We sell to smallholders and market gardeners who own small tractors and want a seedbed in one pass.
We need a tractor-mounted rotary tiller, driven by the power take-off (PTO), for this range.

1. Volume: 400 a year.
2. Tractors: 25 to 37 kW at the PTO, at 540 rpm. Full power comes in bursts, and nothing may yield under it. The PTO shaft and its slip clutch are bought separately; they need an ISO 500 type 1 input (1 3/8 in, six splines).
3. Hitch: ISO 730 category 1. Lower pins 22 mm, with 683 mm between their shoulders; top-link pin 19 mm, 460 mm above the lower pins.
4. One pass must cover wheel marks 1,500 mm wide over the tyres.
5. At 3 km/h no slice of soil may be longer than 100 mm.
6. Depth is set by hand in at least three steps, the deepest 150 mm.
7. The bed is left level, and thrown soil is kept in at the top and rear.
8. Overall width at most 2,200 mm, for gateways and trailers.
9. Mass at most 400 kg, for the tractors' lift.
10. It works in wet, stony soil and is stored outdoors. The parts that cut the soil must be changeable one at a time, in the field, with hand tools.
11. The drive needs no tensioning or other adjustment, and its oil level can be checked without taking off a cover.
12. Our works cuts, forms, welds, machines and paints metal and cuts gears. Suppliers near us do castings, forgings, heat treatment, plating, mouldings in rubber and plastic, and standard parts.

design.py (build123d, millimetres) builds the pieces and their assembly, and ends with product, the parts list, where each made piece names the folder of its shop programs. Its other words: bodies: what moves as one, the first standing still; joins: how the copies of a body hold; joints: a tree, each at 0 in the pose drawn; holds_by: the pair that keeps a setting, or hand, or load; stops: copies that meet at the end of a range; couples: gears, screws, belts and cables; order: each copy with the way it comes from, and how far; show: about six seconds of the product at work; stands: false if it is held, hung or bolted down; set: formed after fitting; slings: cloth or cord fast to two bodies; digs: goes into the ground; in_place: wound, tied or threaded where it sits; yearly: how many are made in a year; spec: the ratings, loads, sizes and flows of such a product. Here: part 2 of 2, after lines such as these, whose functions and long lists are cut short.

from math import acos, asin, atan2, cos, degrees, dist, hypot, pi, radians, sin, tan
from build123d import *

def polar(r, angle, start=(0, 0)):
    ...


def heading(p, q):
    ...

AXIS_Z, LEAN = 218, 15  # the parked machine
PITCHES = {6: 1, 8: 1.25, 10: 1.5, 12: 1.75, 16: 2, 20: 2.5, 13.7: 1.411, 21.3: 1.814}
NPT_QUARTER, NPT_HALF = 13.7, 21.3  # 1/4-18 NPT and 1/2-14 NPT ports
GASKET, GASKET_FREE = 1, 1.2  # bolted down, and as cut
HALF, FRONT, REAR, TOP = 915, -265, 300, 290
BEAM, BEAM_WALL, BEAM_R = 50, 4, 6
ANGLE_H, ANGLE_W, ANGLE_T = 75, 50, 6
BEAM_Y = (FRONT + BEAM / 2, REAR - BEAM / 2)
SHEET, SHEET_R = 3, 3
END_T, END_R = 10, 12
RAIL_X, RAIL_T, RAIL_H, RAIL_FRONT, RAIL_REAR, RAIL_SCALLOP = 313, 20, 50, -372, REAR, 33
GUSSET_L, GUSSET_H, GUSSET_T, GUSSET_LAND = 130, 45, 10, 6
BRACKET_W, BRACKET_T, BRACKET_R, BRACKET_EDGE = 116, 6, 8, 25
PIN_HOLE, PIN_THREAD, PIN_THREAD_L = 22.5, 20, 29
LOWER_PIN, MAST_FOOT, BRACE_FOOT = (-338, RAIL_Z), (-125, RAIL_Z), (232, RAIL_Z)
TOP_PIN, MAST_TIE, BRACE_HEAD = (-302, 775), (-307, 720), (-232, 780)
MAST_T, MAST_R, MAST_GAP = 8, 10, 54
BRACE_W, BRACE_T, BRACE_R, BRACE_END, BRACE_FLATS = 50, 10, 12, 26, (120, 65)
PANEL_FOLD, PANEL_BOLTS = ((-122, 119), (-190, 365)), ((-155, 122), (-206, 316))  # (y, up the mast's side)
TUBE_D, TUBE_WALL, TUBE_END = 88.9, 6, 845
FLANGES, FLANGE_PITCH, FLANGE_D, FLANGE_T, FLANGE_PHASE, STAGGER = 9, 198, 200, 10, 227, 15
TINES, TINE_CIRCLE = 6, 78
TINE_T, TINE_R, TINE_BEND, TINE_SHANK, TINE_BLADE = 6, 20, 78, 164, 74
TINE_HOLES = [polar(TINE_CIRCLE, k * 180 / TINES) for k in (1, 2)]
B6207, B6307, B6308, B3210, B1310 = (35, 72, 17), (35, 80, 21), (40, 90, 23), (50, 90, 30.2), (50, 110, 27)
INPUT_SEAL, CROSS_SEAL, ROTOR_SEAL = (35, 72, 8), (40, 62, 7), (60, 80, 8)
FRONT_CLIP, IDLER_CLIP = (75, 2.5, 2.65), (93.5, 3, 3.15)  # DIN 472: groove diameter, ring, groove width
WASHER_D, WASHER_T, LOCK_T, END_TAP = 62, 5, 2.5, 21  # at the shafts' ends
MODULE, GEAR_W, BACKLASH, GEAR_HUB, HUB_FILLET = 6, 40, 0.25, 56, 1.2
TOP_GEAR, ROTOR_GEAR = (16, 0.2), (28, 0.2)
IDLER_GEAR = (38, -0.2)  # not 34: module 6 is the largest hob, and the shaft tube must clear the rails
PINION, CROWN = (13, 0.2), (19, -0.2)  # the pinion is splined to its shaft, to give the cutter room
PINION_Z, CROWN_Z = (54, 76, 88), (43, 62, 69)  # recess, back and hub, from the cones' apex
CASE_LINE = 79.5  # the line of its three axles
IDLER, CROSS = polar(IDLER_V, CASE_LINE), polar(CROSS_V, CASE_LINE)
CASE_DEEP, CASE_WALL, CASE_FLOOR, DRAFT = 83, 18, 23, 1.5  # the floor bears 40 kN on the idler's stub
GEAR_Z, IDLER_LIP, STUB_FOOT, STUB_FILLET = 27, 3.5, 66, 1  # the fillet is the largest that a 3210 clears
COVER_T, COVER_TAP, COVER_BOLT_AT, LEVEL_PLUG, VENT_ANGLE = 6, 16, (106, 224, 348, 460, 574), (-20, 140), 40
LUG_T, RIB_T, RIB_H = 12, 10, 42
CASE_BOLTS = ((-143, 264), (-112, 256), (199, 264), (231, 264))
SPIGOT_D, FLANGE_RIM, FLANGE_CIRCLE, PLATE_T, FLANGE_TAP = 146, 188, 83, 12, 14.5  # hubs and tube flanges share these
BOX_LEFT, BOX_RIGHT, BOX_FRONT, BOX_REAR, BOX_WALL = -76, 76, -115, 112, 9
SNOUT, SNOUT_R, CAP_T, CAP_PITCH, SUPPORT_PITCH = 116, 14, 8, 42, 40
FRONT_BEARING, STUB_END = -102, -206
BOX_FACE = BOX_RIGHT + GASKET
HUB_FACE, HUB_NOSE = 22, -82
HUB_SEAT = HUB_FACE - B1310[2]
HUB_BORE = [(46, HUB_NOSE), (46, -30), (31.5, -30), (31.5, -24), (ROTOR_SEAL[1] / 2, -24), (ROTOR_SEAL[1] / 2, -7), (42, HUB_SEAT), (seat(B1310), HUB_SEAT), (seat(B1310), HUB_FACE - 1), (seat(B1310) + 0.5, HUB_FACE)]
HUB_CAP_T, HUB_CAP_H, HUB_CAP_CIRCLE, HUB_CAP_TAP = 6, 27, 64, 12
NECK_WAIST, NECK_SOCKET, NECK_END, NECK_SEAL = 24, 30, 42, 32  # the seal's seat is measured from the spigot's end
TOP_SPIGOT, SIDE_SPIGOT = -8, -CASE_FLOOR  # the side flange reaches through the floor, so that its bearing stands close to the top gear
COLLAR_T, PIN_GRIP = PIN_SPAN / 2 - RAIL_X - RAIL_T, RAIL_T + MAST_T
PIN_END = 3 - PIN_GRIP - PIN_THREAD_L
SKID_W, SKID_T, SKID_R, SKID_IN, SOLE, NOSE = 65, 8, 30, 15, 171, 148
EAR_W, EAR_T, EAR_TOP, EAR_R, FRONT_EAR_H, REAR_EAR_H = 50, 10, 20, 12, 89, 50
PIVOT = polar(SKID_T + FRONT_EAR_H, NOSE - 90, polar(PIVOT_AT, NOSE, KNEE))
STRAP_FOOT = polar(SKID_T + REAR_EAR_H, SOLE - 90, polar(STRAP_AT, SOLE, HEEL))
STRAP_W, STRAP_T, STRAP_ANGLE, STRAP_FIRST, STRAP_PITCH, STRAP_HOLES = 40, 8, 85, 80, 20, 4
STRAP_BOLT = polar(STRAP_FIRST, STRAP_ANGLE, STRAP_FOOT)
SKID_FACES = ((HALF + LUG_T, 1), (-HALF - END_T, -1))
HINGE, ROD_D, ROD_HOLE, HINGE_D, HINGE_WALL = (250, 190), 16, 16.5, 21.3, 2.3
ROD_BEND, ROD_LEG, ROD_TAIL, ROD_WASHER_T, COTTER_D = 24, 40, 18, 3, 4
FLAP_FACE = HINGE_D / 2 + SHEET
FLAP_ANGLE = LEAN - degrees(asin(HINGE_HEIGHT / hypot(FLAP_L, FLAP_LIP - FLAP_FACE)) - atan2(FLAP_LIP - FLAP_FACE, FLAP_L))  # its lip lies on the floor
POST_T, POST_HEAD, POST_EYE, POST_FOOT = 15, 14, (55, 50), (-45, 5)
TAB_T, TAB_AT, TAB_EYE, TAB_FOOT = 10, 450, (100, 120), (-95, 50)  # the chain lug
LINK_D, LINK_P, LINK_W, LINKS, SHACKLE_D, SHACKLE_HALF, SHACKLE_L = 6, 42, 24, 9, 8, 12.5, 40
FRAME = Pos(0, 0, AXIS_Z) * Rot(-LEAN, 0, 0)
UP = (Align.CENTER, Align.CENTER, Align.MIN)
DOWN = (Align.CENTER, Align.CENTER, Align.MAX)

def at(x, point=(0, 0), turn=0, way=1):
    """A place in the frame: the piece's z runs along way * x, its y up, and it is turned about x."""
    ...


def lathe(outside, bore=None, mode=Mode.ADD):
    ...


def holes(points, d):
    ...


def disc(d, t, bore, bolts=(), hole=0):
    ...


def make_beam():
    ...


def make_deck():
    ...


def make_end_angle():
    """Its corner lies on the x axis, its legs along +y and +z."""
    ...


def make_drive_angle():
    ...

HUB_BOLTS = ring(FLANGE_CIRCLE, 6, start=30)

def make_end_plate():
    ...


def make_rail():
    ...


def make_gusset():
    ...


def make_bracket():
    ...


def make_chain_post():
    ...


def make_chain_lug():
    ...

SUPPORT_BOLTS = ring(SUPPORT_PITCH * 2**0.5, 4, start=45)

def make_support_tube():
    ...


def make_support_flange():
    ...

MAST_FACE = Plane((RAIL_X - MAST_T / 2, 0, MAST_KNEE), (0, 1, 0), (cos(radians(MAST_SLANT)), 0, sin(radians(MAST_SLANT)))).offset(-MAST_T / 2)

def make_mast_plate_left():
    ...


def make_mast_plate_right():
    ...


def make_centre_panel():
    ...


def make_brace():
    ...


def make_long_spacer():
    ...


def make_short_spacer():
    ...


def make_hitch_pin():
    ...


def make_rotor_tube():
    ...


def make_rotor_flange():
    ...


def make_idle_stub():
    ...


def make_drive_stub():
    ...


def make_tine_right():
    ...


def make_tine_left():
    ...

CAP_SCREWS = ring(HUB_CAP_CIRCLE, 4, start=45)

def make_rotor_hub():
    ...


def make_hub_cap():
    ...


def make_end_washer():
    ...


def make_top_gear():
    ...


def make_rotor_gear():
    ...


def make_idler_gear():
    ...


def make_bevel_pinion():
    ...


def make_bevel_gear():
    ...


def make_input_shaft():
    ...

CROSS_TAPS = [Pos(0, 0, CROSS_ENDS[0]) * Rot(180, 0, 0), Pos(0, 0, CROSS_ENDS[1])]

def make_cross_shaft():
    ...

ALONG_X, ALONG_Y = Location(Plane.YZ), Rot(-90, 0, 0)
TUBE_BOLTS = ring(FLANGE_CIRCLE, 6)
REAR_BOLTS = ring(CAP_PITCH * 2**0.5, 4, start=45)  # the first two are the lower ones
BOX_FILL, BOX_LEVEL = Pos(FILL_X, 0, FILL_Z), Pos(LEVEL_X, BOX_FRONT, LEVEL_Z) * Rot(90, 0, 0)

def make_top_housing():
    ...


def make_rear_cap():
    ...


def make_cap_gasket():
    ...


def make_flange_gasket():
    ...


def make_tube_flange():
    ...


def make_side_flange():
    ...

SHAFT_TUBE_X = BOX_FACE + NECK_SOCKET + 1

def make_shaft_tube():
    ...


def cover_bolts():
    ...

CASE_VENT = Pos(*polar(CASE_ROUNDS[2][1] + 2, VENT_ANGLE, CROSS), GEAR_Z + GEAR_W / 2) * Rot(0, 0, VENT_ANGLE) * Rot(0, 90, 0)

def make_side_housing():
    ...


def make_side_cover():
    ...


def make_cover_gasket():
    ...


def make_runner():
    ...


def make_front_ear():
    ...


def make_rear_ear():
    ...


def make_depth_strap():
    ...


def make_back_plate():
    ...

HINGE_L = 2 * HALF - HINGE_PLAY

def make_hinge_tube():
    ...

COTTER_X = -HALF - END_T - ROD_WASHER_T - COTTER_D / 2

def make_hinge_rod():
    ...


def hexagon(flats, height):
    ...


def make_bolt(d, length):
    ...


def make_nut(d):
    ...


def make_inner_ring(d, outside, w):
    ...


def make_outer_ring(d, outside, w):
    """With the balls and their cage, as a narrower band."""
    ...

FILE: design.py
def make_seal(d, outside, w):
    """Its sprung lip faces +z."""
    with BuildPart() as seal:
        r, big = d / 2, outside / 2
        lathe([(big - 0.7, 0), (big, 0.8), (big, w - 0.8), (big - 0.7, w)], [(r + 1.6, 0), (r, 0.6), (r + 1.6, 2), (r, 0.72 * w), (r + 1.8, w - 0.4), (r + 3, w - 0.4), (r + 3, 2.2), (big - 2.6, 2.2), (big - 2.6, w)])
    return seal.part

def make_circlip(groove, t):
    with BuildPart() as clip:
        Cylinder(groove / 2, t, align=UP)
        holes([(0, -1.3)], groove - 11)
        Box(10, groove, t, align=(Align.CENTER, Align.MAX, Align.MIN), mode=Mode.SUBTRACT)
    return clip.part


def make_plug(d, thread, flats, head):
    with BuildPart() as plug:
        lathe([(d / 2, -thread), (d / 2, 3)])
        with Locations((0, 0, 3)):
            Box(flats, flats, head, align=UP)
    return plug.part


def make_nipple():
    with BuildPart() as nipple:
        hexagon(7, 3)
        lathe([(3, -5.5), (3, 3), (2.45, 4.4), (2.45, 5.8), (3.25, 6.8), (3.25, 7.9), (1.6, 10.5)])
    return nipple.part


def make_split_pin():
    with BuildPart() as pin:
        Cylinder(1.8, ROD_D + 2)
        with Locations(Pos(0, 0, ROD_D / 2 + 3.4) * Rot(90, 0, 0)):
            Torus(2.5, 0.9)
        with Locations(*[Pos(0, 0, -ROD_D / 2 - 0.8) * Rot(0, a, 0) for a in (-60, 60)]):
            Cylinder(0.9, 9, align=DOWN)
    return pin.part


def make_shackle():
    """Its pin lies on the z axis."""
    with BuildPart() as bow:
        side = SHACKLE_L - SHACKLE_HALF
        with BuildLine(Plane.XZ):
            Line((0, -SHACKLE_HALF), (side, -SHACKLE_HALF))
            ThreePointArc((side, -SHACKLE_HALF), (side + SHACKLE_HALF, 0), (side, SHACKLE_HALF))
            Line((side, SHACKLE_HALF), (0, SHACKLE_HALF))
        with BuildSketch(Plane.YZ):
            with Locations((0, -SHACKLE_HALF)):
                Circle(SHACKLE_D / 2)
        sweep()
        with Locations((0, 0, -SHACKLE_HALF), (0, 0, SHACKLE_HALF)):
            Cylinder(SHACKLE_D, SHACKLE_D + 1)
        Hole(SHACKLE_D / 2)
    return bow.part


def make_shackle_pin():
    with BuildPart() as pin:
        reach = SHACKLE_HALF + (SHACKLE_D + 1) / 2
        lathe([(SHACKLE_D / 2, -reach), (SHACKLE_D / 2, reach), (7, reach), (7, reach + 3)])
        with Locations(Pos(0, 0, reach + 9) * Rot(90, 0, 0)):
            Cylinder(8, 4)
    return pin.part


# The chain sags in an arc from the post on the bracket to the lug on the back plate; a shackle is its first and last link.
POST_FEET = ((REAR - BEAM / 2, TOP + BRACKET_T), polar(FLAP_FACE, FLAP_ANGLE + 90, polar(TAB_AT, FLAP_ANGLE, HINGE)))
CHAIN_ENDS = ((POST_FEET[0][0] + POST_EYE[0], POST_FEET[0][1] + POST_EYE[1]), polar(TAB_EYE[1], FLAP_ANGLE + 90, polar(-TAB_EYE[0], FLAP_ANGLE, POST_FEET[1])))
SPANS = [SHACKLE_L, *[LINK_P + LINK_D if k % 2 else LINK_P - SHACKLE_D - 0.2 for k in range(LINKS)], SHACKLE_L]  # every other link lies crosswise


def chain_line(sag, chord=0):
    points = [CHAIN_ENDS[0]]
    for k, span in enumerate(SPANS):
        points.append(polar(span, chord + sag * (k - (LINKS + 1) / 2), points[-1]))
    return points


SAG = min((k / 1000 for k in range(20000)), key=lambda a: abs(chain_line(a)[-1][0] - CHAIN_ENDS[0][0] - dist(*CHAIN_ENDS)))
CHAIN = chain_line(SAG, heading(*CHAIN_ENDS))


def make_chain():
    with BuildPart() as link:
        with BuildSketch(mode=Mode.PRIVATE) as middle:
            SlotOverall(LINK_P + LINK_D, LINK_W - LINK_D)
        with BuildSketch(Plane.YZ):
            with Locations(((LINK_W - LINK_D) / 2, 0)):
                Circle(LINK_D / 2)
        sweep(path=middle.wire())
    return Part([Pos(p) * Rot(0, 0, heading(p, q)) * Pos(dist(p, q) / 2, 0) * Rot(90 * (k % 2), 0, 0) * link.part.solid() for k, (p, q) in enumerate(zip(CHAIN[1:], CHAIN[2:-1]))])


def behind(place, grip):
    """The nut's place on a bolt."""
    return place * Pos(0, 0, -grip) * Rot(180, 0, 0)


# Places
SIDES = (1, -1)
FLANGE_AT = [at((k - FLANGES // 2) * FLANGE_PITCH - FLANGE_T / 2, turn=FLANGE_PHASE + k * STAGGER) for k in range(FLANGES)]
RIGHT_AT = [p * Rot(0, 0, 720 * k / TINES) * Pos(0, 0, FLANGE_T) for p in FLANGE_AT for k in range(TINES // 2)]
LEFT_AT = [p * Rot(0, 0, 720 * (k + 0.5) / TINES) for p in FLANGE_AT for k in range(TINES // 2)]
TINE_BOLT_AT = [p * Pos(*hole, -back) * Rot(180, 0, 0) for places, back in ((RIGHT_AT, FLANGE_T), (LEFT_AT, TINE_T)) for p in places for hole in TINE_HOLES]
HUB_AT = [at(s * HALF, way=s) for s in SIDES]
STUB_AT = at(HALF, turn=CASE_LINE)

IDLER_AT = at(HALF + GEAR_Z, IDLER, CASE_LINE + 180 / IDLER_GEAR[0])
CROSS_AT = at(0, CROSS, CASE_LINE)
BOX_AT = FRAME * Pos(0, *CROSS)
INPUT_AT = BOX_AT * ALONG_Y * Rot(0, 0, (180 - CASE_LINE * CROWN[0]) / PINION[0])
CAP_AT = BOX_AT * ALONG_Y * Pos(0, 0, BOX_REAR + GASKET)
NECK_AT = [at(BOX_FACE, CROSS), at(HALF, CROSS, way=-1)]
SPIGOT_AT = [p * Pos(0, 0, z) for p, z in zip(NECK_AT, (TOP_SPIGOT, SIDE_SPIGOT))]
SUPPORT_AT = at(BOX_LEFT, CROSS, way=-1)
COVER_AT = at(HALF + CASE_DEEP + GASKET)
HUB_CAP_AT = HUB_AT[1] * Pos(0, 0, HUB_FACE)
WASHER_AT = [HUB_AT[0] * Pos(0, 0, GEAR_Z + GEAR_W), HUB_CAP_AT, *[CROSS_AT * p for p in CROSS_TAPS], IDLER_AT * Pos(0, 0, IDLER_LIP + B3210[2])]
BEARING_AT = {"Front": [BOX_AT * ALONG_Y * Pos(0, 0, FRONT_BEARING)], "Rear": [BOX_AT * ALONG_Y * Pos(0, 0, PINION_Z[2])], "Cross": SPIGOT_AT,
              "Idler": [IDLER_AT * Pos(0, 0, IDLER_LIP)], "Driven": [HUB_AT[0] * Pos(0, 0, HUB_SEAT)], "Outboard": [HUB_AT[1] * Pos(0, 0, HUB_SEAT)]}
BEARINGS = {"Front": ("ball bearing 6207", B6207), "Rear": ("ball bearing 6307", B6307), "Cross": ("ball bearing 6308", B6308), "Idler": ("ball bearing 3210, double row", B3210),
            "Driven": ("spherical roller bearing 21310", B1310), "Outboard": ("ball bearing 1310, self-aligning", B1310)}  # a 21310 has the size of a 1310

BRACE_ANGLE = heading(BRACE_HEAD, BRACE_FOOT)
PIN_AT = [at(s * (RAIL_X + RAIL_T), LOWER_PIN, 50, s) for s in SIDES]
MAST_BOLT_AT = [at(-MAST_GAP / 2 - MAST_T, p, way=-1) for p in (MAST_TIE, BRACE_HEAD)]
FOOT_BOLT_AT = [at(s * (RAIL_X + RAIL_T), p, way=s) for p in (MAST_FOOT, BRACE_FOOT) for s in SIDES]
PANEL_BOLT_AT = [FRAME * Location(Plane((s * p.X, p.Y, p.Z), (0, 1, 0), (s * MAST_FACE.z_dir.X, 0, MAST_FACE.z_dir.Z))) for s in SIDES for p in [MAST_FACE.from_local_coords((*b, MAST_T)) for b in PANEL_BOLTS]]
CASE_BOLT_AT = [at(HALF + LUG_T, p) for p in CASE_BOLTS]
SKID_BOLT_AT = [at(x + s * t, p, way=s) for p, t in ((PIVOT, EAR_T), (STRAP_BOLT, STRAP_T), (STRAP_FOOT, STRAP_T)) for x, s in SKID_FACES]
SKID_GRIPS = [EAR_T + LUG_T, EAR_T + END_T, STRAP_T + LUG_T, STRAP_T + END_T, STRAP_T + EAR_T, STRAP_T + EAR_T]
ROD_AT = at(0, HINGE, LEAN - 90)
SHACKLE_AT = [at(0, p, heading(p, q)) for p, q in zip(CHAIN_ENDS, (CHAIN[1], CHAIN[-2]))]

if __name__ == "__main__":
    beam, rail, gusset, brace, hitch_pin, hub = make_beam(), make_rail(), make_gusset(), make_brace(), make_hitch_pin(), make_rotor_hub()
    flange, tine_right, tine_left, washer = make_rotor_flange(), make_tine_right(), make_tine_left(), make_end_washer()
    runner, front_ear, rear_ear, strap, gasket = make_runner(), make_front_ear(), make_rear_ear(), make_depth_strap(), make_flange_gasket()
    bolt = {size: make_bolt(*size) for size in ((6, 16), (8, 20), (8, 25), (8, 30), (10, 25), (12, 25), (12, 30), (12, 35), (16, 50), (16, 90))}
    nut = {d: make_nut(d) for d in (10, 12, 16, 20)}
    inner, outer = [{name: make(*size) for name, (_, size) in BEARINGS.items()} for make in (make_inner_ring, make_outer_ring)]
    cross_seal, rotor_seal, lock_washer = make_seal(*CROSS_SEAL), make_seal(*ROTOR_SEAL), disc(21.1, LOCK_T, 12.2)
    fill_plug, level_plug, shackle, shackle_pin = make_plug(NPT_HALF, 10, 16, 12), make_plug(NPT_QUARTER, 7, 11, 8), make_shackle(), make_shackle_pin()
    assembly = Compound(children=[
        *[at(0, (y, TOP - BEAM / 2)) * beam for y in BEAM_Y],  # Beam
        at(0) * make_deck(),  # Deck
        at(-HALF, (FRONT + REAR, TOP + ANGLE_T), 180) * make_end_angle(),  # End angle
        at(HALF, (0, TOP + ANGLE_T)) * Rot(180, 0, 0) * make_drive_angle(),  # Drive angle
        at(-HALF - END_T) * make_end_plate(),  # End plate
        *[at(x) * rail for x in (RAIL_X, -RAIL_X - RAIL_T)],  # Rail
        *[FRAME * Pos(s * (RAIL_X + RAIL_T), y + s * GUSSET_T / 2, TOP) * Rot(90, 90 - 90 * s, 0) * gusset for y in BEAM_Y for s in SIDES],  # Gusset
        at(0) * make_bracket(),  # Bracket
        at(0, POST_FEET[0]) * make_chain_post(),  # Chain post
        SUPPORT_AT * make_support_flange(),  # Support flange
        SUPPORT_AT * Pos(0, 0, PLATE_T / 2) * make_support_tube(),  # Support tube
        FRAME * make_mast_plate_left(),  # Left mast plate
        FRAME * make_mast_plate_right(),  # Right mast plate
        FRAME * make_centre_panel(),  # Centre panel
        *[at(s * (MAST_GAP - BRACE_T) / 2, BRACE_HEAD, BRACE_ANGLE) * Rot(90 * s, 0, 0) * brace for s in SIDES],  # Brace
        at(-MAST_GAP / 2, MAST_TIE) * make_long_spacer(),  # Long spacer
        at(BRACE_T - MAST_GAP / 2, BRACE_HEAD) * make_short_spacer(),  # Short spacer
        *[p * hitch_pin for p in PIN_AT],  # Hitch pin
        *[behind(p, PIN_GRIP) * nut[20] for p in PIN_AT],  # Hitch nut
        *[p * bolt[16, 90] for p in MAST_BOLT_AT],  # Mast bolt
        *[behind(p, MAST_GAP + 2 * MAST_T) * nut[16] for p in MAST_BOLT_AT],  # Mast nut
        *[p * bolt[16, 50] for p in FOOT_BOLT_AT],  # Rail bolt
        *[behind(p, RAIL_T + t) * nut[16] for p, t in zip(FOOT_BOLT_AT, (MAST_T, MAST_T, BRACE_T, BRACE_T))],  # Rail nut
        *[p * bolt[10, 25] for p in PANEL_BOLT_AT],  # Panel bolt
        *[behind(p, MAST_T + SHEET) * nut[10] for p in PANEL_BOLT_AT],  # Panel nut
        at(-TUBE_END) * make_rotor_tube(),  # Rotor tube
        *[p * flange for p in FLANGE_AT],  # Rotor flange
        STUB_AT * make_drive_stub(),  # Drive stub
        HUB_AT[1] * make_idle_stub(),  # Idle stub
        *[p * tine_right for p in RIGHT_AT],  # Right tine
        *[p * tine_left for p in LEFT_AT],  # Left tine
        *[p * bolt[12, 30] for p in TINE_BOLT_AT],  # Tine bolt
        *[behind(p, FLANGE_T + TINE_T) * nut[12] for p in TINE_BOLT_AT],  # Tine nut
        *[p * hub for p in HUB_AT],  # Rotor hub
        *[p * Pos(0, 0, HUB_BORE[3][1] + k * ROTOR_SEAL[2]) * rotor_seal for p in HUB_AT for k in (0, 1)],  # Rotor seal
        *[p * Pos(0, 0, -PLATE_T) * q * Rot(180, 0, 0) * bolt[10, 25] for p in HUB_AT for q in HUB_BOLTS],  # Hub bolt
        HUB_CAP_AT * make_hub_cap(),  # Hub cap
        *[HUB_CAP_AT * Pos(0, 0, HUB_CAP_T) * p * bolt[6, 16] for p in CAP_SCREWS],  # Hub cap bolt
        HUB_CAP_AT * Pos(0, 0, HUB_CAP_H) * make_nipple(),  # Grease nipple
        BOX_AT * make_top_housing(),  # Top housing
        INPUT_AT * make_input_shaft(),  # Input shaft
        INPUT_AT * make_bevel_pinion(),  # Bevel pinion
        BOX_AT * ALONG_Y * Pos(0, 0, FRONT_BEARING - FRONT_CLIP[1]) * make_circlip(*FRONT_CLIP[:2]),  # Front circlip
        BOX_AT * ALONG_Y * Pos(0, 0, BOX_FRONT) * make_seal(*INPUT_SEAL),  # Input seal
        CAP_AT * Pos(0, 0, -GASKET) * make_cap_gasket(),  # Cap gasket
        CAP_AT * make_rear_cap(),  # Rear cap
        *[CAP_AT * Pos(0, 0, CAP_T + BRACKET_T) * p * bolt[8, 30] for p in REAR_BOLTS[:2]],  # Bracket bolt
        *[CAP_AT * Pos(0, 0, CAP_T) * p * bolt[8, 25] for p in REAR_BOLTS[2:]],  # Rear cap bolt
        *[SUPPORT_AT * Pos(0, 0, PLATE_T) * p * bolt[10, 25] for p in SUPPORT_BOLTS],  # Support bolt
        at(SHAFT_TUBE_X, CROSS) * make_shaft_tube(),  # Shaft tube
        NECK_AT[0] * make_tube_flange(),  # Tube flange
        NECK_AT[1] * make_side_flange(),  # Side flange
        *[p * gasket for p in (NECK_AT[0] * Pos(0, 0, -GASKET), NECK_AT[1] * Pos(0, 0, -GASKET), HUB_AT[0] * Rot(0, 0, 30))],  # Flange gasket
        *[p * Pos(0, 0, PLATE_T) * q * bolt[10, 25] for p in NECK_AT for q in TUBE_BOLTS],  # Flange bolt
        *[p * Pos(0, 0, NECK_SEAL) * Rot(180, 0, 0) * cross_seal for p in SPIGOT_AT],  # Cross seal
        CROSS_AT * make_cross_shaft(),  # Cross shaft
        CROSS_AT * make_bevel_gear(),  # Bevel gear
        at(HALF) * make_side_housing(),  # Side housing
        CROSS_AT * Pos(0, 0, HALF + GEAR_Z) * make_top_gear(),  # Top gear
        IDLER_AT * make_idler_gear(),  # Idler gear
        STUB_AT * Pos(0, 0, GEAR_Z) * make_rotor_gear(),  # Rotor gear
        WASHER_AT[4] * make_circlip(*IDLER_CLIP[:2]),  # Idler circlip
        *[p * washer for p in WASHER_AT],  # End washer
        *[p * Pos(0, 0, WASHER_T) * lock_washer for p in WASHER_AT],  # Lock washer
        *[p * Pos(0, 0, WASHER_T + LOCK_T) * bolt[12, 25] for p in WASHER_AT],  # End bolt
        *[p * inner["Front"] for p in BEARING_AT["Front"]],  # Front bearing inner ring
        *[p * outer["Front"] for p in BEARING_AT["Front"]],  # Front bearing outer ring
        *[p * inner["Rear"] for p in BEARING_AT["Rear"]],  # Rear bearing inner ring
        *[p * outer["Rear"] for p in BEARING_AT["Rear"]],  # Rear bearing outer ring
        *[p * inner["Cross"] for p in BEARING_AT["Cross"]],  # Cross bearing inner ring
        *[p * outer["Cross"] for p in BEARING_AT["Cross"]],  # Cross bearing outer ring
        *[p * inner["Idler"] for p in BEARING_AT["Idler"]],  # Idler bearing inner ring
        *[p * outer["Idler"] for p in BEARING_AT["Idler"]],  # Idler bearing outer ring
        *[p * inner["Driven"] for p in BEARING_AT["Driven"]],  # Driven bearing inner ring
        *[p * outer["Driven"] for p in BEARING_AT["Driven"]],  # Driven bearing outer ring
        *[p * inner["Outboard"] for p in BEARING_AT["Outboard"]],  # Outboard bearing inner ring
        *[p * outer["Outboard"] for p in BEARING_AT["Outboard"]],  # Outboard bearing outer ring
        COVER_AT * Pos(0, 0, -GASKET) * make_cover_gasket(),  # Cover gasket
        COVER_AT * make_side_cover(),  # Side cover
        *[COVER_AT * Pos(0, 0, COVER_T) * p * bolt[8, 20] for p in cover_bolts()],  # Cover bolt
        *[p * fill_plug for p in (BOX_AT * BOX_FILL, at(HALF) * CASE_VENT)],  # Fill plug
        *[p * level_plug for p in (BOX_AT * BOX_LEVEL, COVER_AT * Pos(*LEVEL_PLUG, COVER_T))],  # Level plug
        *[p * bolt[12, 35] for p in CASE_BOLT_AT],  # Case bolt
        *[behind(p, LUG_T + ANGLE_T) * nut[12] for p in CASE_BOLT_AT],  # Case nut
        *[at(x + s * (SKID_W / 2 - SKID_IN)) * runner for x, s in SKID_FACES],  # Runner
        *[at(x + (s - 1) * EAR_T / 2, PIVOT, NOSE - 180) * front_ear for x, s in SKID_FACES],  # Front ear
        *[at(x - (s + 1) * EAR_T / 2, STRAP_FOOT, SOLE - 180) * rear_ear for x, s in SKID_FACES],  # Rear ear
        *[at(x + (s - 1) * STRAP_T / 2, STRAP_FOOT, STRAP_ANGLE) * strap for x, s in SKID_FACES],  # Depth strap
        *[p * bolt[12, 35] for p in SKID_BOLT_AT],  # Skid bolt
        *[behind(p, grip) * nut[12] for p, grip in zip(SKID_BOLT_AT, SKID_GRIPS)],  # Skid nut
        at(0, HINGE, FLAP_ANGLE) * make_back_plate(),  # Back plate
        at(-HINGE_L / 2, HINGE) * make_hinge_tube(),  # Hinge tube
        at(0, POST_FEET[1], FLAP_ANGLE, -1) * make_chain_lug(),  # Chain lug
        ROD_AT * make_hinge_rod(),  # Hinge rod
        at(-HALF - END_T - ROD_WASHER_T, HINGE) * disc(30, ROD_WASHER_T, 17),  # Rod washer
        ROD_AT * Pos(0, 0, COTTER_X) * Rot(0, -90, 0) * Rot(0, 0, 90) * make_split_pin(),  # Split pin
        *[p * shackle for p in SHACKLE_AT],  # Shackle
        *[p * shackle_pin for p in SHACKLE_AT],  # Shackle pin
        at(0) * make_chain(),  # Chain
    ])


def spot(x, point):
    return list(at(x, point).position)


def way(x=0, y=0, z=0):
    return [x, *polar(hypot(y, z), degrees(atan2(z, y)) - LEAN)]


def copies(name, *numbers):
    return [f"{name}-{k}" for k in numbers or (1,)]


def many(name, count, first=1):
    return copies(name, *range(first, first + count))


def rings(name, k=1):
    return [f"{name} bearing inner ring-{k}", f"{name} bearing outer ring-{k}"]


def put(names, direction=None, travel=60):
    names = names.split(", ") if isinstance(names, str) else names
    return {"put": names, "from": list(direction), "travel": travel} if direction else {"put": names}


def put_by(names, *moves):
    return {"put": names.split(", ") if isinstance(names, str) else names, "path": list(moves)}


def group(name, *steps):
    return {"group": name, "steps": list(steps)}


def made(material, finish, *names):
    return {name: {"folder": name.lower().replace(" ", "_"), "material": material, "finish": finish} for name in names}


def thread(male, d, start, end):
    return {"male": male, "d": d, "pitch": PITCHES[d], "from": [0, 0, start], "to": [0, 0, end]}


def bought(name, material, finish="zinc steel", *threads):
    return {"bought": name, "material": material, "finish": finish, **({"threads": list(threads)} if threads else {})}


PAINT, BLACK = "#c9a227 paint", "dark grey paint"
OUT, IN, ABOVE, BELOW, AHEAD, ASTERN = way(1), way(-1), way(z=1), way(z=-1), way(y=-1), way(y=1)
TINE_COUNT = FLANGES * TINES // 2
BOLTS = {"Mast": "M16x90", "Rail": "M16x50", "Panel": "M10x25", "Tine": "M12x30 class 10.9", "Hub": "M10x25", "Hub cap": "M6x16", "Bracket": "M8x30", "Rear cap": "M8x25", "Support": "M10x25",
         "Flange": "M10x25", "End": "M12x25", "Cover": "M8x20", "Case": "M12x35", "Skid": "M12x35"}
NUTS = {"Hitch": 20, "Mast": 16, "Rail": 16, "Panel": 10, "Tine": 12, "Case": 12, "Skid": 12}

WELDS = [("Beam", (1, 2), "End angle-1", "Drive angle-1", "Deck-1", "Rail-1", "Rail-2"), ("Deck", (1,), "End angle-1", "Drive angle-1"), ("End plate", (1,), "End angle-1", "Support tube-1"),
         ("Gusset", (1, 3), "Rail-1"), ("Gusset", (2, 4), "Rail-2"), ("Gusset", (1, 2), "Beam-1"), ("Gusset", (3, 4), "Beam-2"), ("Bracket", (1,), "Beam-2", "Chain post-1"),
         ("Support flange", (1,), "Support tube-1"), ("Shaft tube", (1,), "Tube flange-1", "Side flange-1"), ("Rotor flange", range(1, FLANGES + 1), "Rotor tube-1"), ("Rotor tube", (1,), "Drive stub-1", "Idle stub-1"),
         ("Runner", (1,), "Front ear-1", "Rear ear-1"), ("Runner", (2,), "Front ear-2", "Rear ear-2"), ("Back plate", (1,), "Hinge tube-1", "Chain lug-1")]  # MIG
SEATS = [("Front", 1, "Input shaft-1", "Top housing-1"), ("Rear", 1, "Input shaft-1", "Top housing-1"), ("Cross", 1, "Cross shaft-1", "Tube flange-1"), ("Cross", 2, "Cross shaft-1", "Side flange-1"),
         ("Idler", 1, "Side housing-1", "Idler gear-1"), ("Driven", 1, "Drive stub-1", "Rotor hub-1"), ("Outboard", 1, "Idle stub-1", "Rotor hub-2")]
SEALS = [("Input seal-1", "Top housing-1"), ("Cross seal-1", "Tube flange-1"), ("Cross seal-2", "Side flange-1"), *[(f"Rotor seal-{k}", f"Rotor hub-{(k + 1) // 2}") for k in (1, 2, 3, 4)]]


def retainer(k):
    return [f"End washer-{k}", f"Lock washer-{k}", f"End bolt-{k}"]


def each(names, direction, travel=60):
    return [put(name, direction, travel) for name in names]


def hub_group(k, side):
    return group(f"hub {k}", put(f"Rotor hub-{k}"), *each(copies("Rotor seal", 2 * k - 1, 2 * k), side), put(rings(("Driven", "Outboard")[k - 1]), side))

def skid_joints(k, x, side, swing):
    """The depth bolt comes out; then the skid swings down to another hole of its strap."""
    # The setting takes 11 degrees of the free swing; the other two bolts are slackened for it, and the strap turns on its foot
    nut, bolt, place = f"depth nut {k}", f"depth bolt {k}", spot(x, STRAP_BOLT)
    turns = 9000
    return [{"name": bolt, "type": "slide", "on": "frame", "moves": bolt, "at": place, "axis": way(side), "range": [0, 40], "comes_out": True, "after": {nut: turns}},
            {"name": nut, "type": "screw", "on": bolt, "moves": nut, "at": place, "axis": way(-side), "pitch": PITCHES[12], "range": [0, turns], "comes_out": True},
            {"name": f"skid {k}", "type": "hinge", "on": "frame", "moves": f"skid {k}", "at": spot(x, PIVOT), "axis": OUT, "range": [-swing, 0], "after": {nut: turns, bolt: 40},
             "holds_by": [f"Skid bolt-{k + 2}", f"Depth strap-{k}"]}]


def outward(place):
    return list(Vector(0, place.position.Y, place.position.Z - AXIS_Z).normalized() * 200)


def along(place, x=0, z=0):
    return list((place * Pos(x, 0, z)).position - place.position)


product = {
    "name": "Tractor-mounted rotary tiller",
    "yearly": 400,
    "pieces": {
        **made("mild steel S235", PAINT, "Beam", "Deck", "End angle", "Drive angle", "End plate", "Gusset", "Bracket", "Chain post", "Chain lug", "Support flange", "Support tube",
               "Centre panel", "Shaft tube", "Rear cap", "Side cover", "Hinge tube", "Hinge rod"),
        **made("structural steel S355", PAINT, "Rail", "Left mast plate", "Right mast plate", "Brace", "Tube flange", "Side flange", "Runner", "Front ear", "Rear ear", "Depth strap", "Back plate"),
        **made("structural steel S355", BLACK, "Rotor tube", "Rotor flange", "Idle stub"),
        **made("alloy steel 42CrMo4", BLACK, "Drive stub"),  # as sold, about 30 HRC, like the hitch pins
        **made("mild steel S235", "zinc steel", "Long spacer", "Short spacer", "End washer"),
        **made("alloy steel 42CrMo4", BLACK, "Right tine", "Left tine"),
        "Hitch pin": {**made("alloy steel 42CrMo4", "zinc steel", "Hitch pin")["Hitch pin"], "threads": [thread(True, PIN_THREAD, PIN_END, PIN_END + PIN_THREAD_L)]},
        **made("alloy steel 42CrMo4", "steel", "Cross shaft"),
        **made("case-hardening steel 16MnCr5", "steel", "Input shaft", "Bevel pinion", "Bevel gear", "Top gear", "Idler gear", "Rotor gear"),
        **made("cast iron", PAINT, "Top housing", "Rotor hub", "Hub cap"),
        **made("ductile iron", PAINT, "Side housing"),  # EN-GJS-500-7: the idler's stub and the skid's lugs take blows
        **made("rubber NBR", "black rubber", "Cap gasket", "Flange gasket", "Cover gasket"),
        **{f"{name} bolt": bought(f"ISO4017 {size}" + ("" if name == "Skid" else " with locking patch"), "steel", "zinc flake") for name, size in BOLTS.items()},  # coated to ISO 10683, against rain and wet soil
        **{f"{name} nut": bought(f"serrated flange nut M{d}, DIN 6923", "steel, class 10", "zinc steel", thread(False, d, 0, d)) for name, d in NUTS.items()},
        **{f"{name} bearing {side} ring": bought("{}, {} x {} x {}, clearance C4".format(kind, *size), "bearing steel", "ground steel")  # C4, since both rings sit tight
           for name, (kind, size) in BEARINGS.items() for side in ("inner", "outer")},
        **{f"{name} seal": bought("rotary shaft seal {} x {} x {}, type AS, nbr".format(*size), "rubber", "black rubber") for name, size in (("Input", INPUT_SEAL), ("Cross", CROSS_SEAL), ("Rotor", ROTOR_SEAL))},
        "Front circlip": bought("bore circlip DIN 472 72 x 2.5, groove 75 x 2.65", "spring steel", "blackened spring steel"),
        "Idler circlip": bought("bore circlip DIN 472 90 x 3, groove 93.5 x 3.15", "spring steel", "blackened spring steel"),
        "Lock washer": bought("spring lock washer M12, DIN 127 B, 12.2 x 21.1 x 2.5", "zinc steel"),
        "Fill plug": bought("breather and fill plug 1/2-14 NPT", "mild steel", "zinc steel", thread(True, NPT_HALF, 0, -10)),
        "Level plug": bought("square-head plug 1/4-18 NPT", "mild steel", "zinc steel", thread(True, NPT_QUARTER, 0, -7)),
        "Grease nipple": bought("cone-head grease fitting M6", "zinc steel", "zinc steel", thread(True, 6, 0, -5.5)),
        "Rod washer": {"bought": "ISO7089 M16"},
        "Split pin": {**bought("opened split pin ISO1234 4 x 25", "mild steel"), "set": True},
        **{name: bought("screw-pin D shackle 8 mm, inside 16 x 32", "mild steel", "zinc steel", thread(male, SHACKLE_D, -17, -8)) for name, male in (("Shackle", False), ("Shackle pin", True))},
        "Chain": bought(f"link chain DIN5685-C {LINK_D} x {LINK_P}, {LINKS} links, 225 kg", "mild steel"),
    },
    "bodies": {
        "frame": ["Beam-1"],
        "input": ["Input shaft-1", "Bevel pinion-1", rings("Front")[0], rings("Rear")[0]],
        "cross": ["Cross shaft-1", "Bevel gear-1", "Top gear-1", rings("Cross", 1)[0], rings("Cross", 2)[0], *retainer(3), *retainer(4)],
        "idler": ["Idler gear-1", "Idler circlip-1", rings("Idler")[1]],
        "rotor": ["Rotor tube-1", "Drive stub-1", "Idle stub-1", "Rotor gear-1", rings("Driven")[0], rings("Outboard")[0], *retainer(1), *retainer(2), *many("Rotor flange", FLANGES),
                  *many("Right tine", TINE_COUNT), *many("Left tine", TINE_COUNT), *many("Tine bolt", 4 * TINE_COUNT), *many("Tine nut", 4 * TINE_COUNT)],
        "back plate": ["Back plate-1", "Hinge tube-1", "Chain lug-1", "Shackle-2", "Shackle pin-2"],  # both shackles swing on their pins
        **{f"skid {k}": [f"{name}-{k}" for name in ("Runner", "Front ear", "Rear ear", "Depth strap")] + copies("Skid bolt", k, k + 4) + copies("Skid nut", k, k + 4) for k in (1, 2)},
        **{f"depth {name} {k}": [f"Skid {name}-{k + 2}"] for name in ("bolt", "nut") for k in (1, 2)},
    },
    "joins": [
        *[[a, b, "weld"] for name, numbers, *others in WELDS for a in copies(name, *numbers) for b in others],
        *[[race, piece, "press"] for name, k, *seats in SEATS for race, piece in zip(rings(name, k), seats)],
        *[[*pair, "press"] for pair in SEALS],
        ["Front circlip-1", "Top housing-1", "snap"], ["Idler circlip-1", "Idler gear-1", "snap"],
        ["Chain-1", "Shackle-1", "linked"], ["Chain-1", "Shackle-2", "linked"],
    ],
    "joints": [
        {"name": "pto", "type": "hinge", "on": "frame", "moves": "input", "at": spot(0, CROSS), "axis": AHEAD},  # the tractor drives it through a shaft with a slip clutch
        {"name": "cross", "type": "hinge", "on": "frame", "moves": "cross", "at": spot(HALF / 2, CROSS), "axis": OUT},
        {"name": "idler", "type": "hinge", "on": "frame", "moves": "idler", "at": spot(HALF + GEAR_Z + GEAR_W / 2, IDLER), "axis": OUT},
        {"name": "rotor", "type": "hinge", "on": "frame", "moves": "rotor", "at": spot(0, (0, 0)), "axis": OUT},
        {"name": "back plate", "type": "hinge", "on": "frame", "moves": "back plate", "at": spot(0, HINGE), "axis": OUT, "range": [-39, 40], "holds_by": "load"},
        *skid_joints(1, *SKID_FACES[0], 135), *skid_joints(2, *SKID_FACES[1], 83),
    ],
    "stops": [{"joint": "back plate", "at": 40, "between": ["Back plate-1", "Deck-1"]}],
    "couples": [
        {"follows": "cross", "drive": "pto", "ratio": PINION[0] / CROWN[0], "between": ["Bevel gear-1", "Bevel pinion-1"]},
        {"follows": "idler", "drive": "cross", "ratio": -TOP_GEAR[0] / IDLER_GEAR[0], "between": ["Idler gear-1", "Top gear-1"]},
        {"follows": "rotor", "drive": "idler", "ratio": -IDLER_GEAR[0] / ROTOR_GEAR[0], "between": ["Rotor gear-1", "Idler gear-1"]},
    ],
    "slings": [["Chain-1", "frame", "back plate"]],  # a steel chain, at full length; the plate is set higher by shackling a nearer link
    "stands": False,
    "digs": [*many("Right tine", TINE_COUNT), *many("Left tine", TINE_COUNT)],
    "order": [
        group("rotor", put("Rotor tube-1"), *each(many("Rotor flange", FLANGES), OUT, 2 * TUBE_END), put("Drive stub-1", OUT), put("Idle stub-1", IN),
              *[put(f"{hand} tine-{k}", along(p, x=1), 250) for hand, places in (("Right", RIGHT_AT), ("Left", LEFT_AT)) for k, p in enumerate(places, 1)],
              *[put_by(f"Tine bolt-{k}", way(-32), outward(p)) for k, p in enumerate(TINE_BOLT_AT, 1)], *each(many("Tine nut", 4 * TINE_COUNT), OUT, 16),
              hub_group(2, IN), put("@hub 2", IN, 110), *each(retainer(2), IN)),
        group("shaft tube", put("Shaft tube-1"), put("Tube flange-1", IN), put("Side flange-1", OUT), put("Cross shaft-1", OUT, 1000), put("Cross seal-1", IN, 70), put("Cross seal-2", OUT, 100),
              put(rings("Cross", 1), IN), put(rings("Cross", 2), OUT, 90), *each(["Bevel gear-1", *retainer(3)], IN), put("Flange gasket-1", IN), put("Flange gasket-2", OUT, 90)),
        group("drive", put("Top housing-1"), put_by("Bevel pinion-1", way(y=-60), way(200)), put("Input shaft-1", AHEAD, 240), put(rings("Rear"), ASTERN), put(rings("Front"), AHEAD, 130),
              *each(["Front circlip-1", "Input seal-1"], AHEAD, 130), *each(["Cap gasket-1", "Rear cap-1"], ASTERN), put(many("Rear cap bolt", 2), ASTERN), put("Fill plug-1", ABOVE), put("Level plug-1", AHEAD),
              put("@shaft tube", OUT), *each(many("Flange bolt", 6), OUT, 30), put("Side housing-1", OUT, 90), *each(many("Flange bolt", 6, 7), IN, 30),
              hub_group(1, OUT), put("Flange gasket-3", IN), put("@hub 1", IN), put(many("Hub bolt", 6), IN, 30)),
        *[group(f"skid {k}", put(f"Runner-{k}"), put(f"Front ear-{k}, Rear ear-{k}", ABOVE), put(f"Depth strap-{k}", side), put(f"Skid bolt-{k + 4}", side), put(f"Skid nut-{k + 4}", other))
          for k, side, other in ((1, OUT, IN), (2, IN, OUT))],
        group("back plate", put("Back plate-1"), put("Hinge tube-1", BELOW), put("Chain lug-1", ABOVE)),
        put("Deck-1"), put(many("Beam", 2), ABOVE), put("End angle-1", IN), put("Drive angle-1", OUT), put(many("Rail", 2), ABOVE), put(many("Gusset", 4), ABOVE), put("End plate-1", IN),
        put("Support tube-1", ABOVE), put("Support flange-1", OUT), put("Bracket-1", ABOVE), put("Chain post-1", ABOVE),
        put_by("@rotor", way(45), way(z=-600)), *each(many("Hub bolt", 6, 7), OUT, 26), put("Hub cap-1", IN), put([*many("Hub cap bolt", 4), "Grease nipple-1"], IN),
        put_by("@drive", way(155), way(z=700)), *each(many("Support bolt", 4), IN, 30), put(many("Bracket bolt", 2), ASTERN, 32), put(many("Case bolt", 4), OUT), *each(many("Case nut", 4), IN, 60),
        group("idler", put("Idler gear-1"), put(rings("Idler"), OUT), put("Idler circlip-1", OUT)),
        *each(["Top gear-1", "Rotor gear-1", "@idler", *retainer(1), *retainer(4), *retainer(5), "Cover gasket-1", "Side cover-1"], OUT, 90), put([*many("Cover bolt", 12), "Level plug-2"], OUT),
        put("Fill plug-2", along(at(HALF) * CASE_VENT, z=1)),
        put("@skid 1", BELOW, 250), put("@skid 2", BELOW, 250), put(copies("Skid bolt", 1, 3), OUT), put(copies("Skid bolt", 2, 4), IN), *each(copies("Skid nut", 1, 3), IN, 20), *[put_by(name, way(20), way(z=-200)) for name in copies("Skid nut", 2, 4)],
        put("@back plate", ASTERN, 200), put("Hinge rod-1", OUT, 1900), put("Rod washer-1", IN), put("Split pin-1", along(ROD_AT, x=-1)),
        *each(["Left mast plate-1", "Right mast plate-1", "Long spacer-1", "Brace-1", "Brace-2", "Short spacer-1"], ABOVE, 600), put("Centre panel-1", AHEAD, 300),
        put(many("Mast bolt", 2), IN, 100), put(many("Mast nut", 2), OUT),
        put(["Hitch pin-1", *copies("Rail bolt", 1, 3)], OUT), put(["Hitch pin-2", *copies("Rail bolt", 2, 4)], IN),
        *[put_by(name, way(-30 * s), way(y=-300)) for k, s in enumerate(SIDES, 1) for name in (f"Rail nut-{k}", f"Hitch nut-{k}")], put("Rail nut-3", IN), put("Rail nut-4", OUT),
        *[put(copies(name, k, k + 1), along(PANEL_BOLT_AT[k], z=z), 30) for name, z in (("Panel bolt", 1), ("Panel nut", -1)) for k in (1, 3)],
        *[put(f"Shackle-{k}", along(p, x=1)) for k, p in enumerate(SHACKLE_AT, 1)], put(many("Shackle pin", 2), OUT), {"put": ["Chain-1"], "in_place": "threaded"},
    ],
    "spec": {"grams": 360000, "size": [2000, None, 1100], "mates": [["Top housing-1", "1/2 NPT"], ["Side housing-1", "1/2 NPT"]],
             "loads": [{"joint": "pto", "newton_metres": 650}],
             "work": [{"drive": "pto", "by": "motor", "out": "rotor", "travel": 141, "newtons": 1400000, "rated": 650000}]},  # 37 kW at 540 rpm
    "show": [{"move": {"pto": 1460, "back plate": 25}, "seconds": 3, "steady": True}, {"move": {"pto": 2920, "back plate": 0}, "seconds": 3, "steady": True}],
}
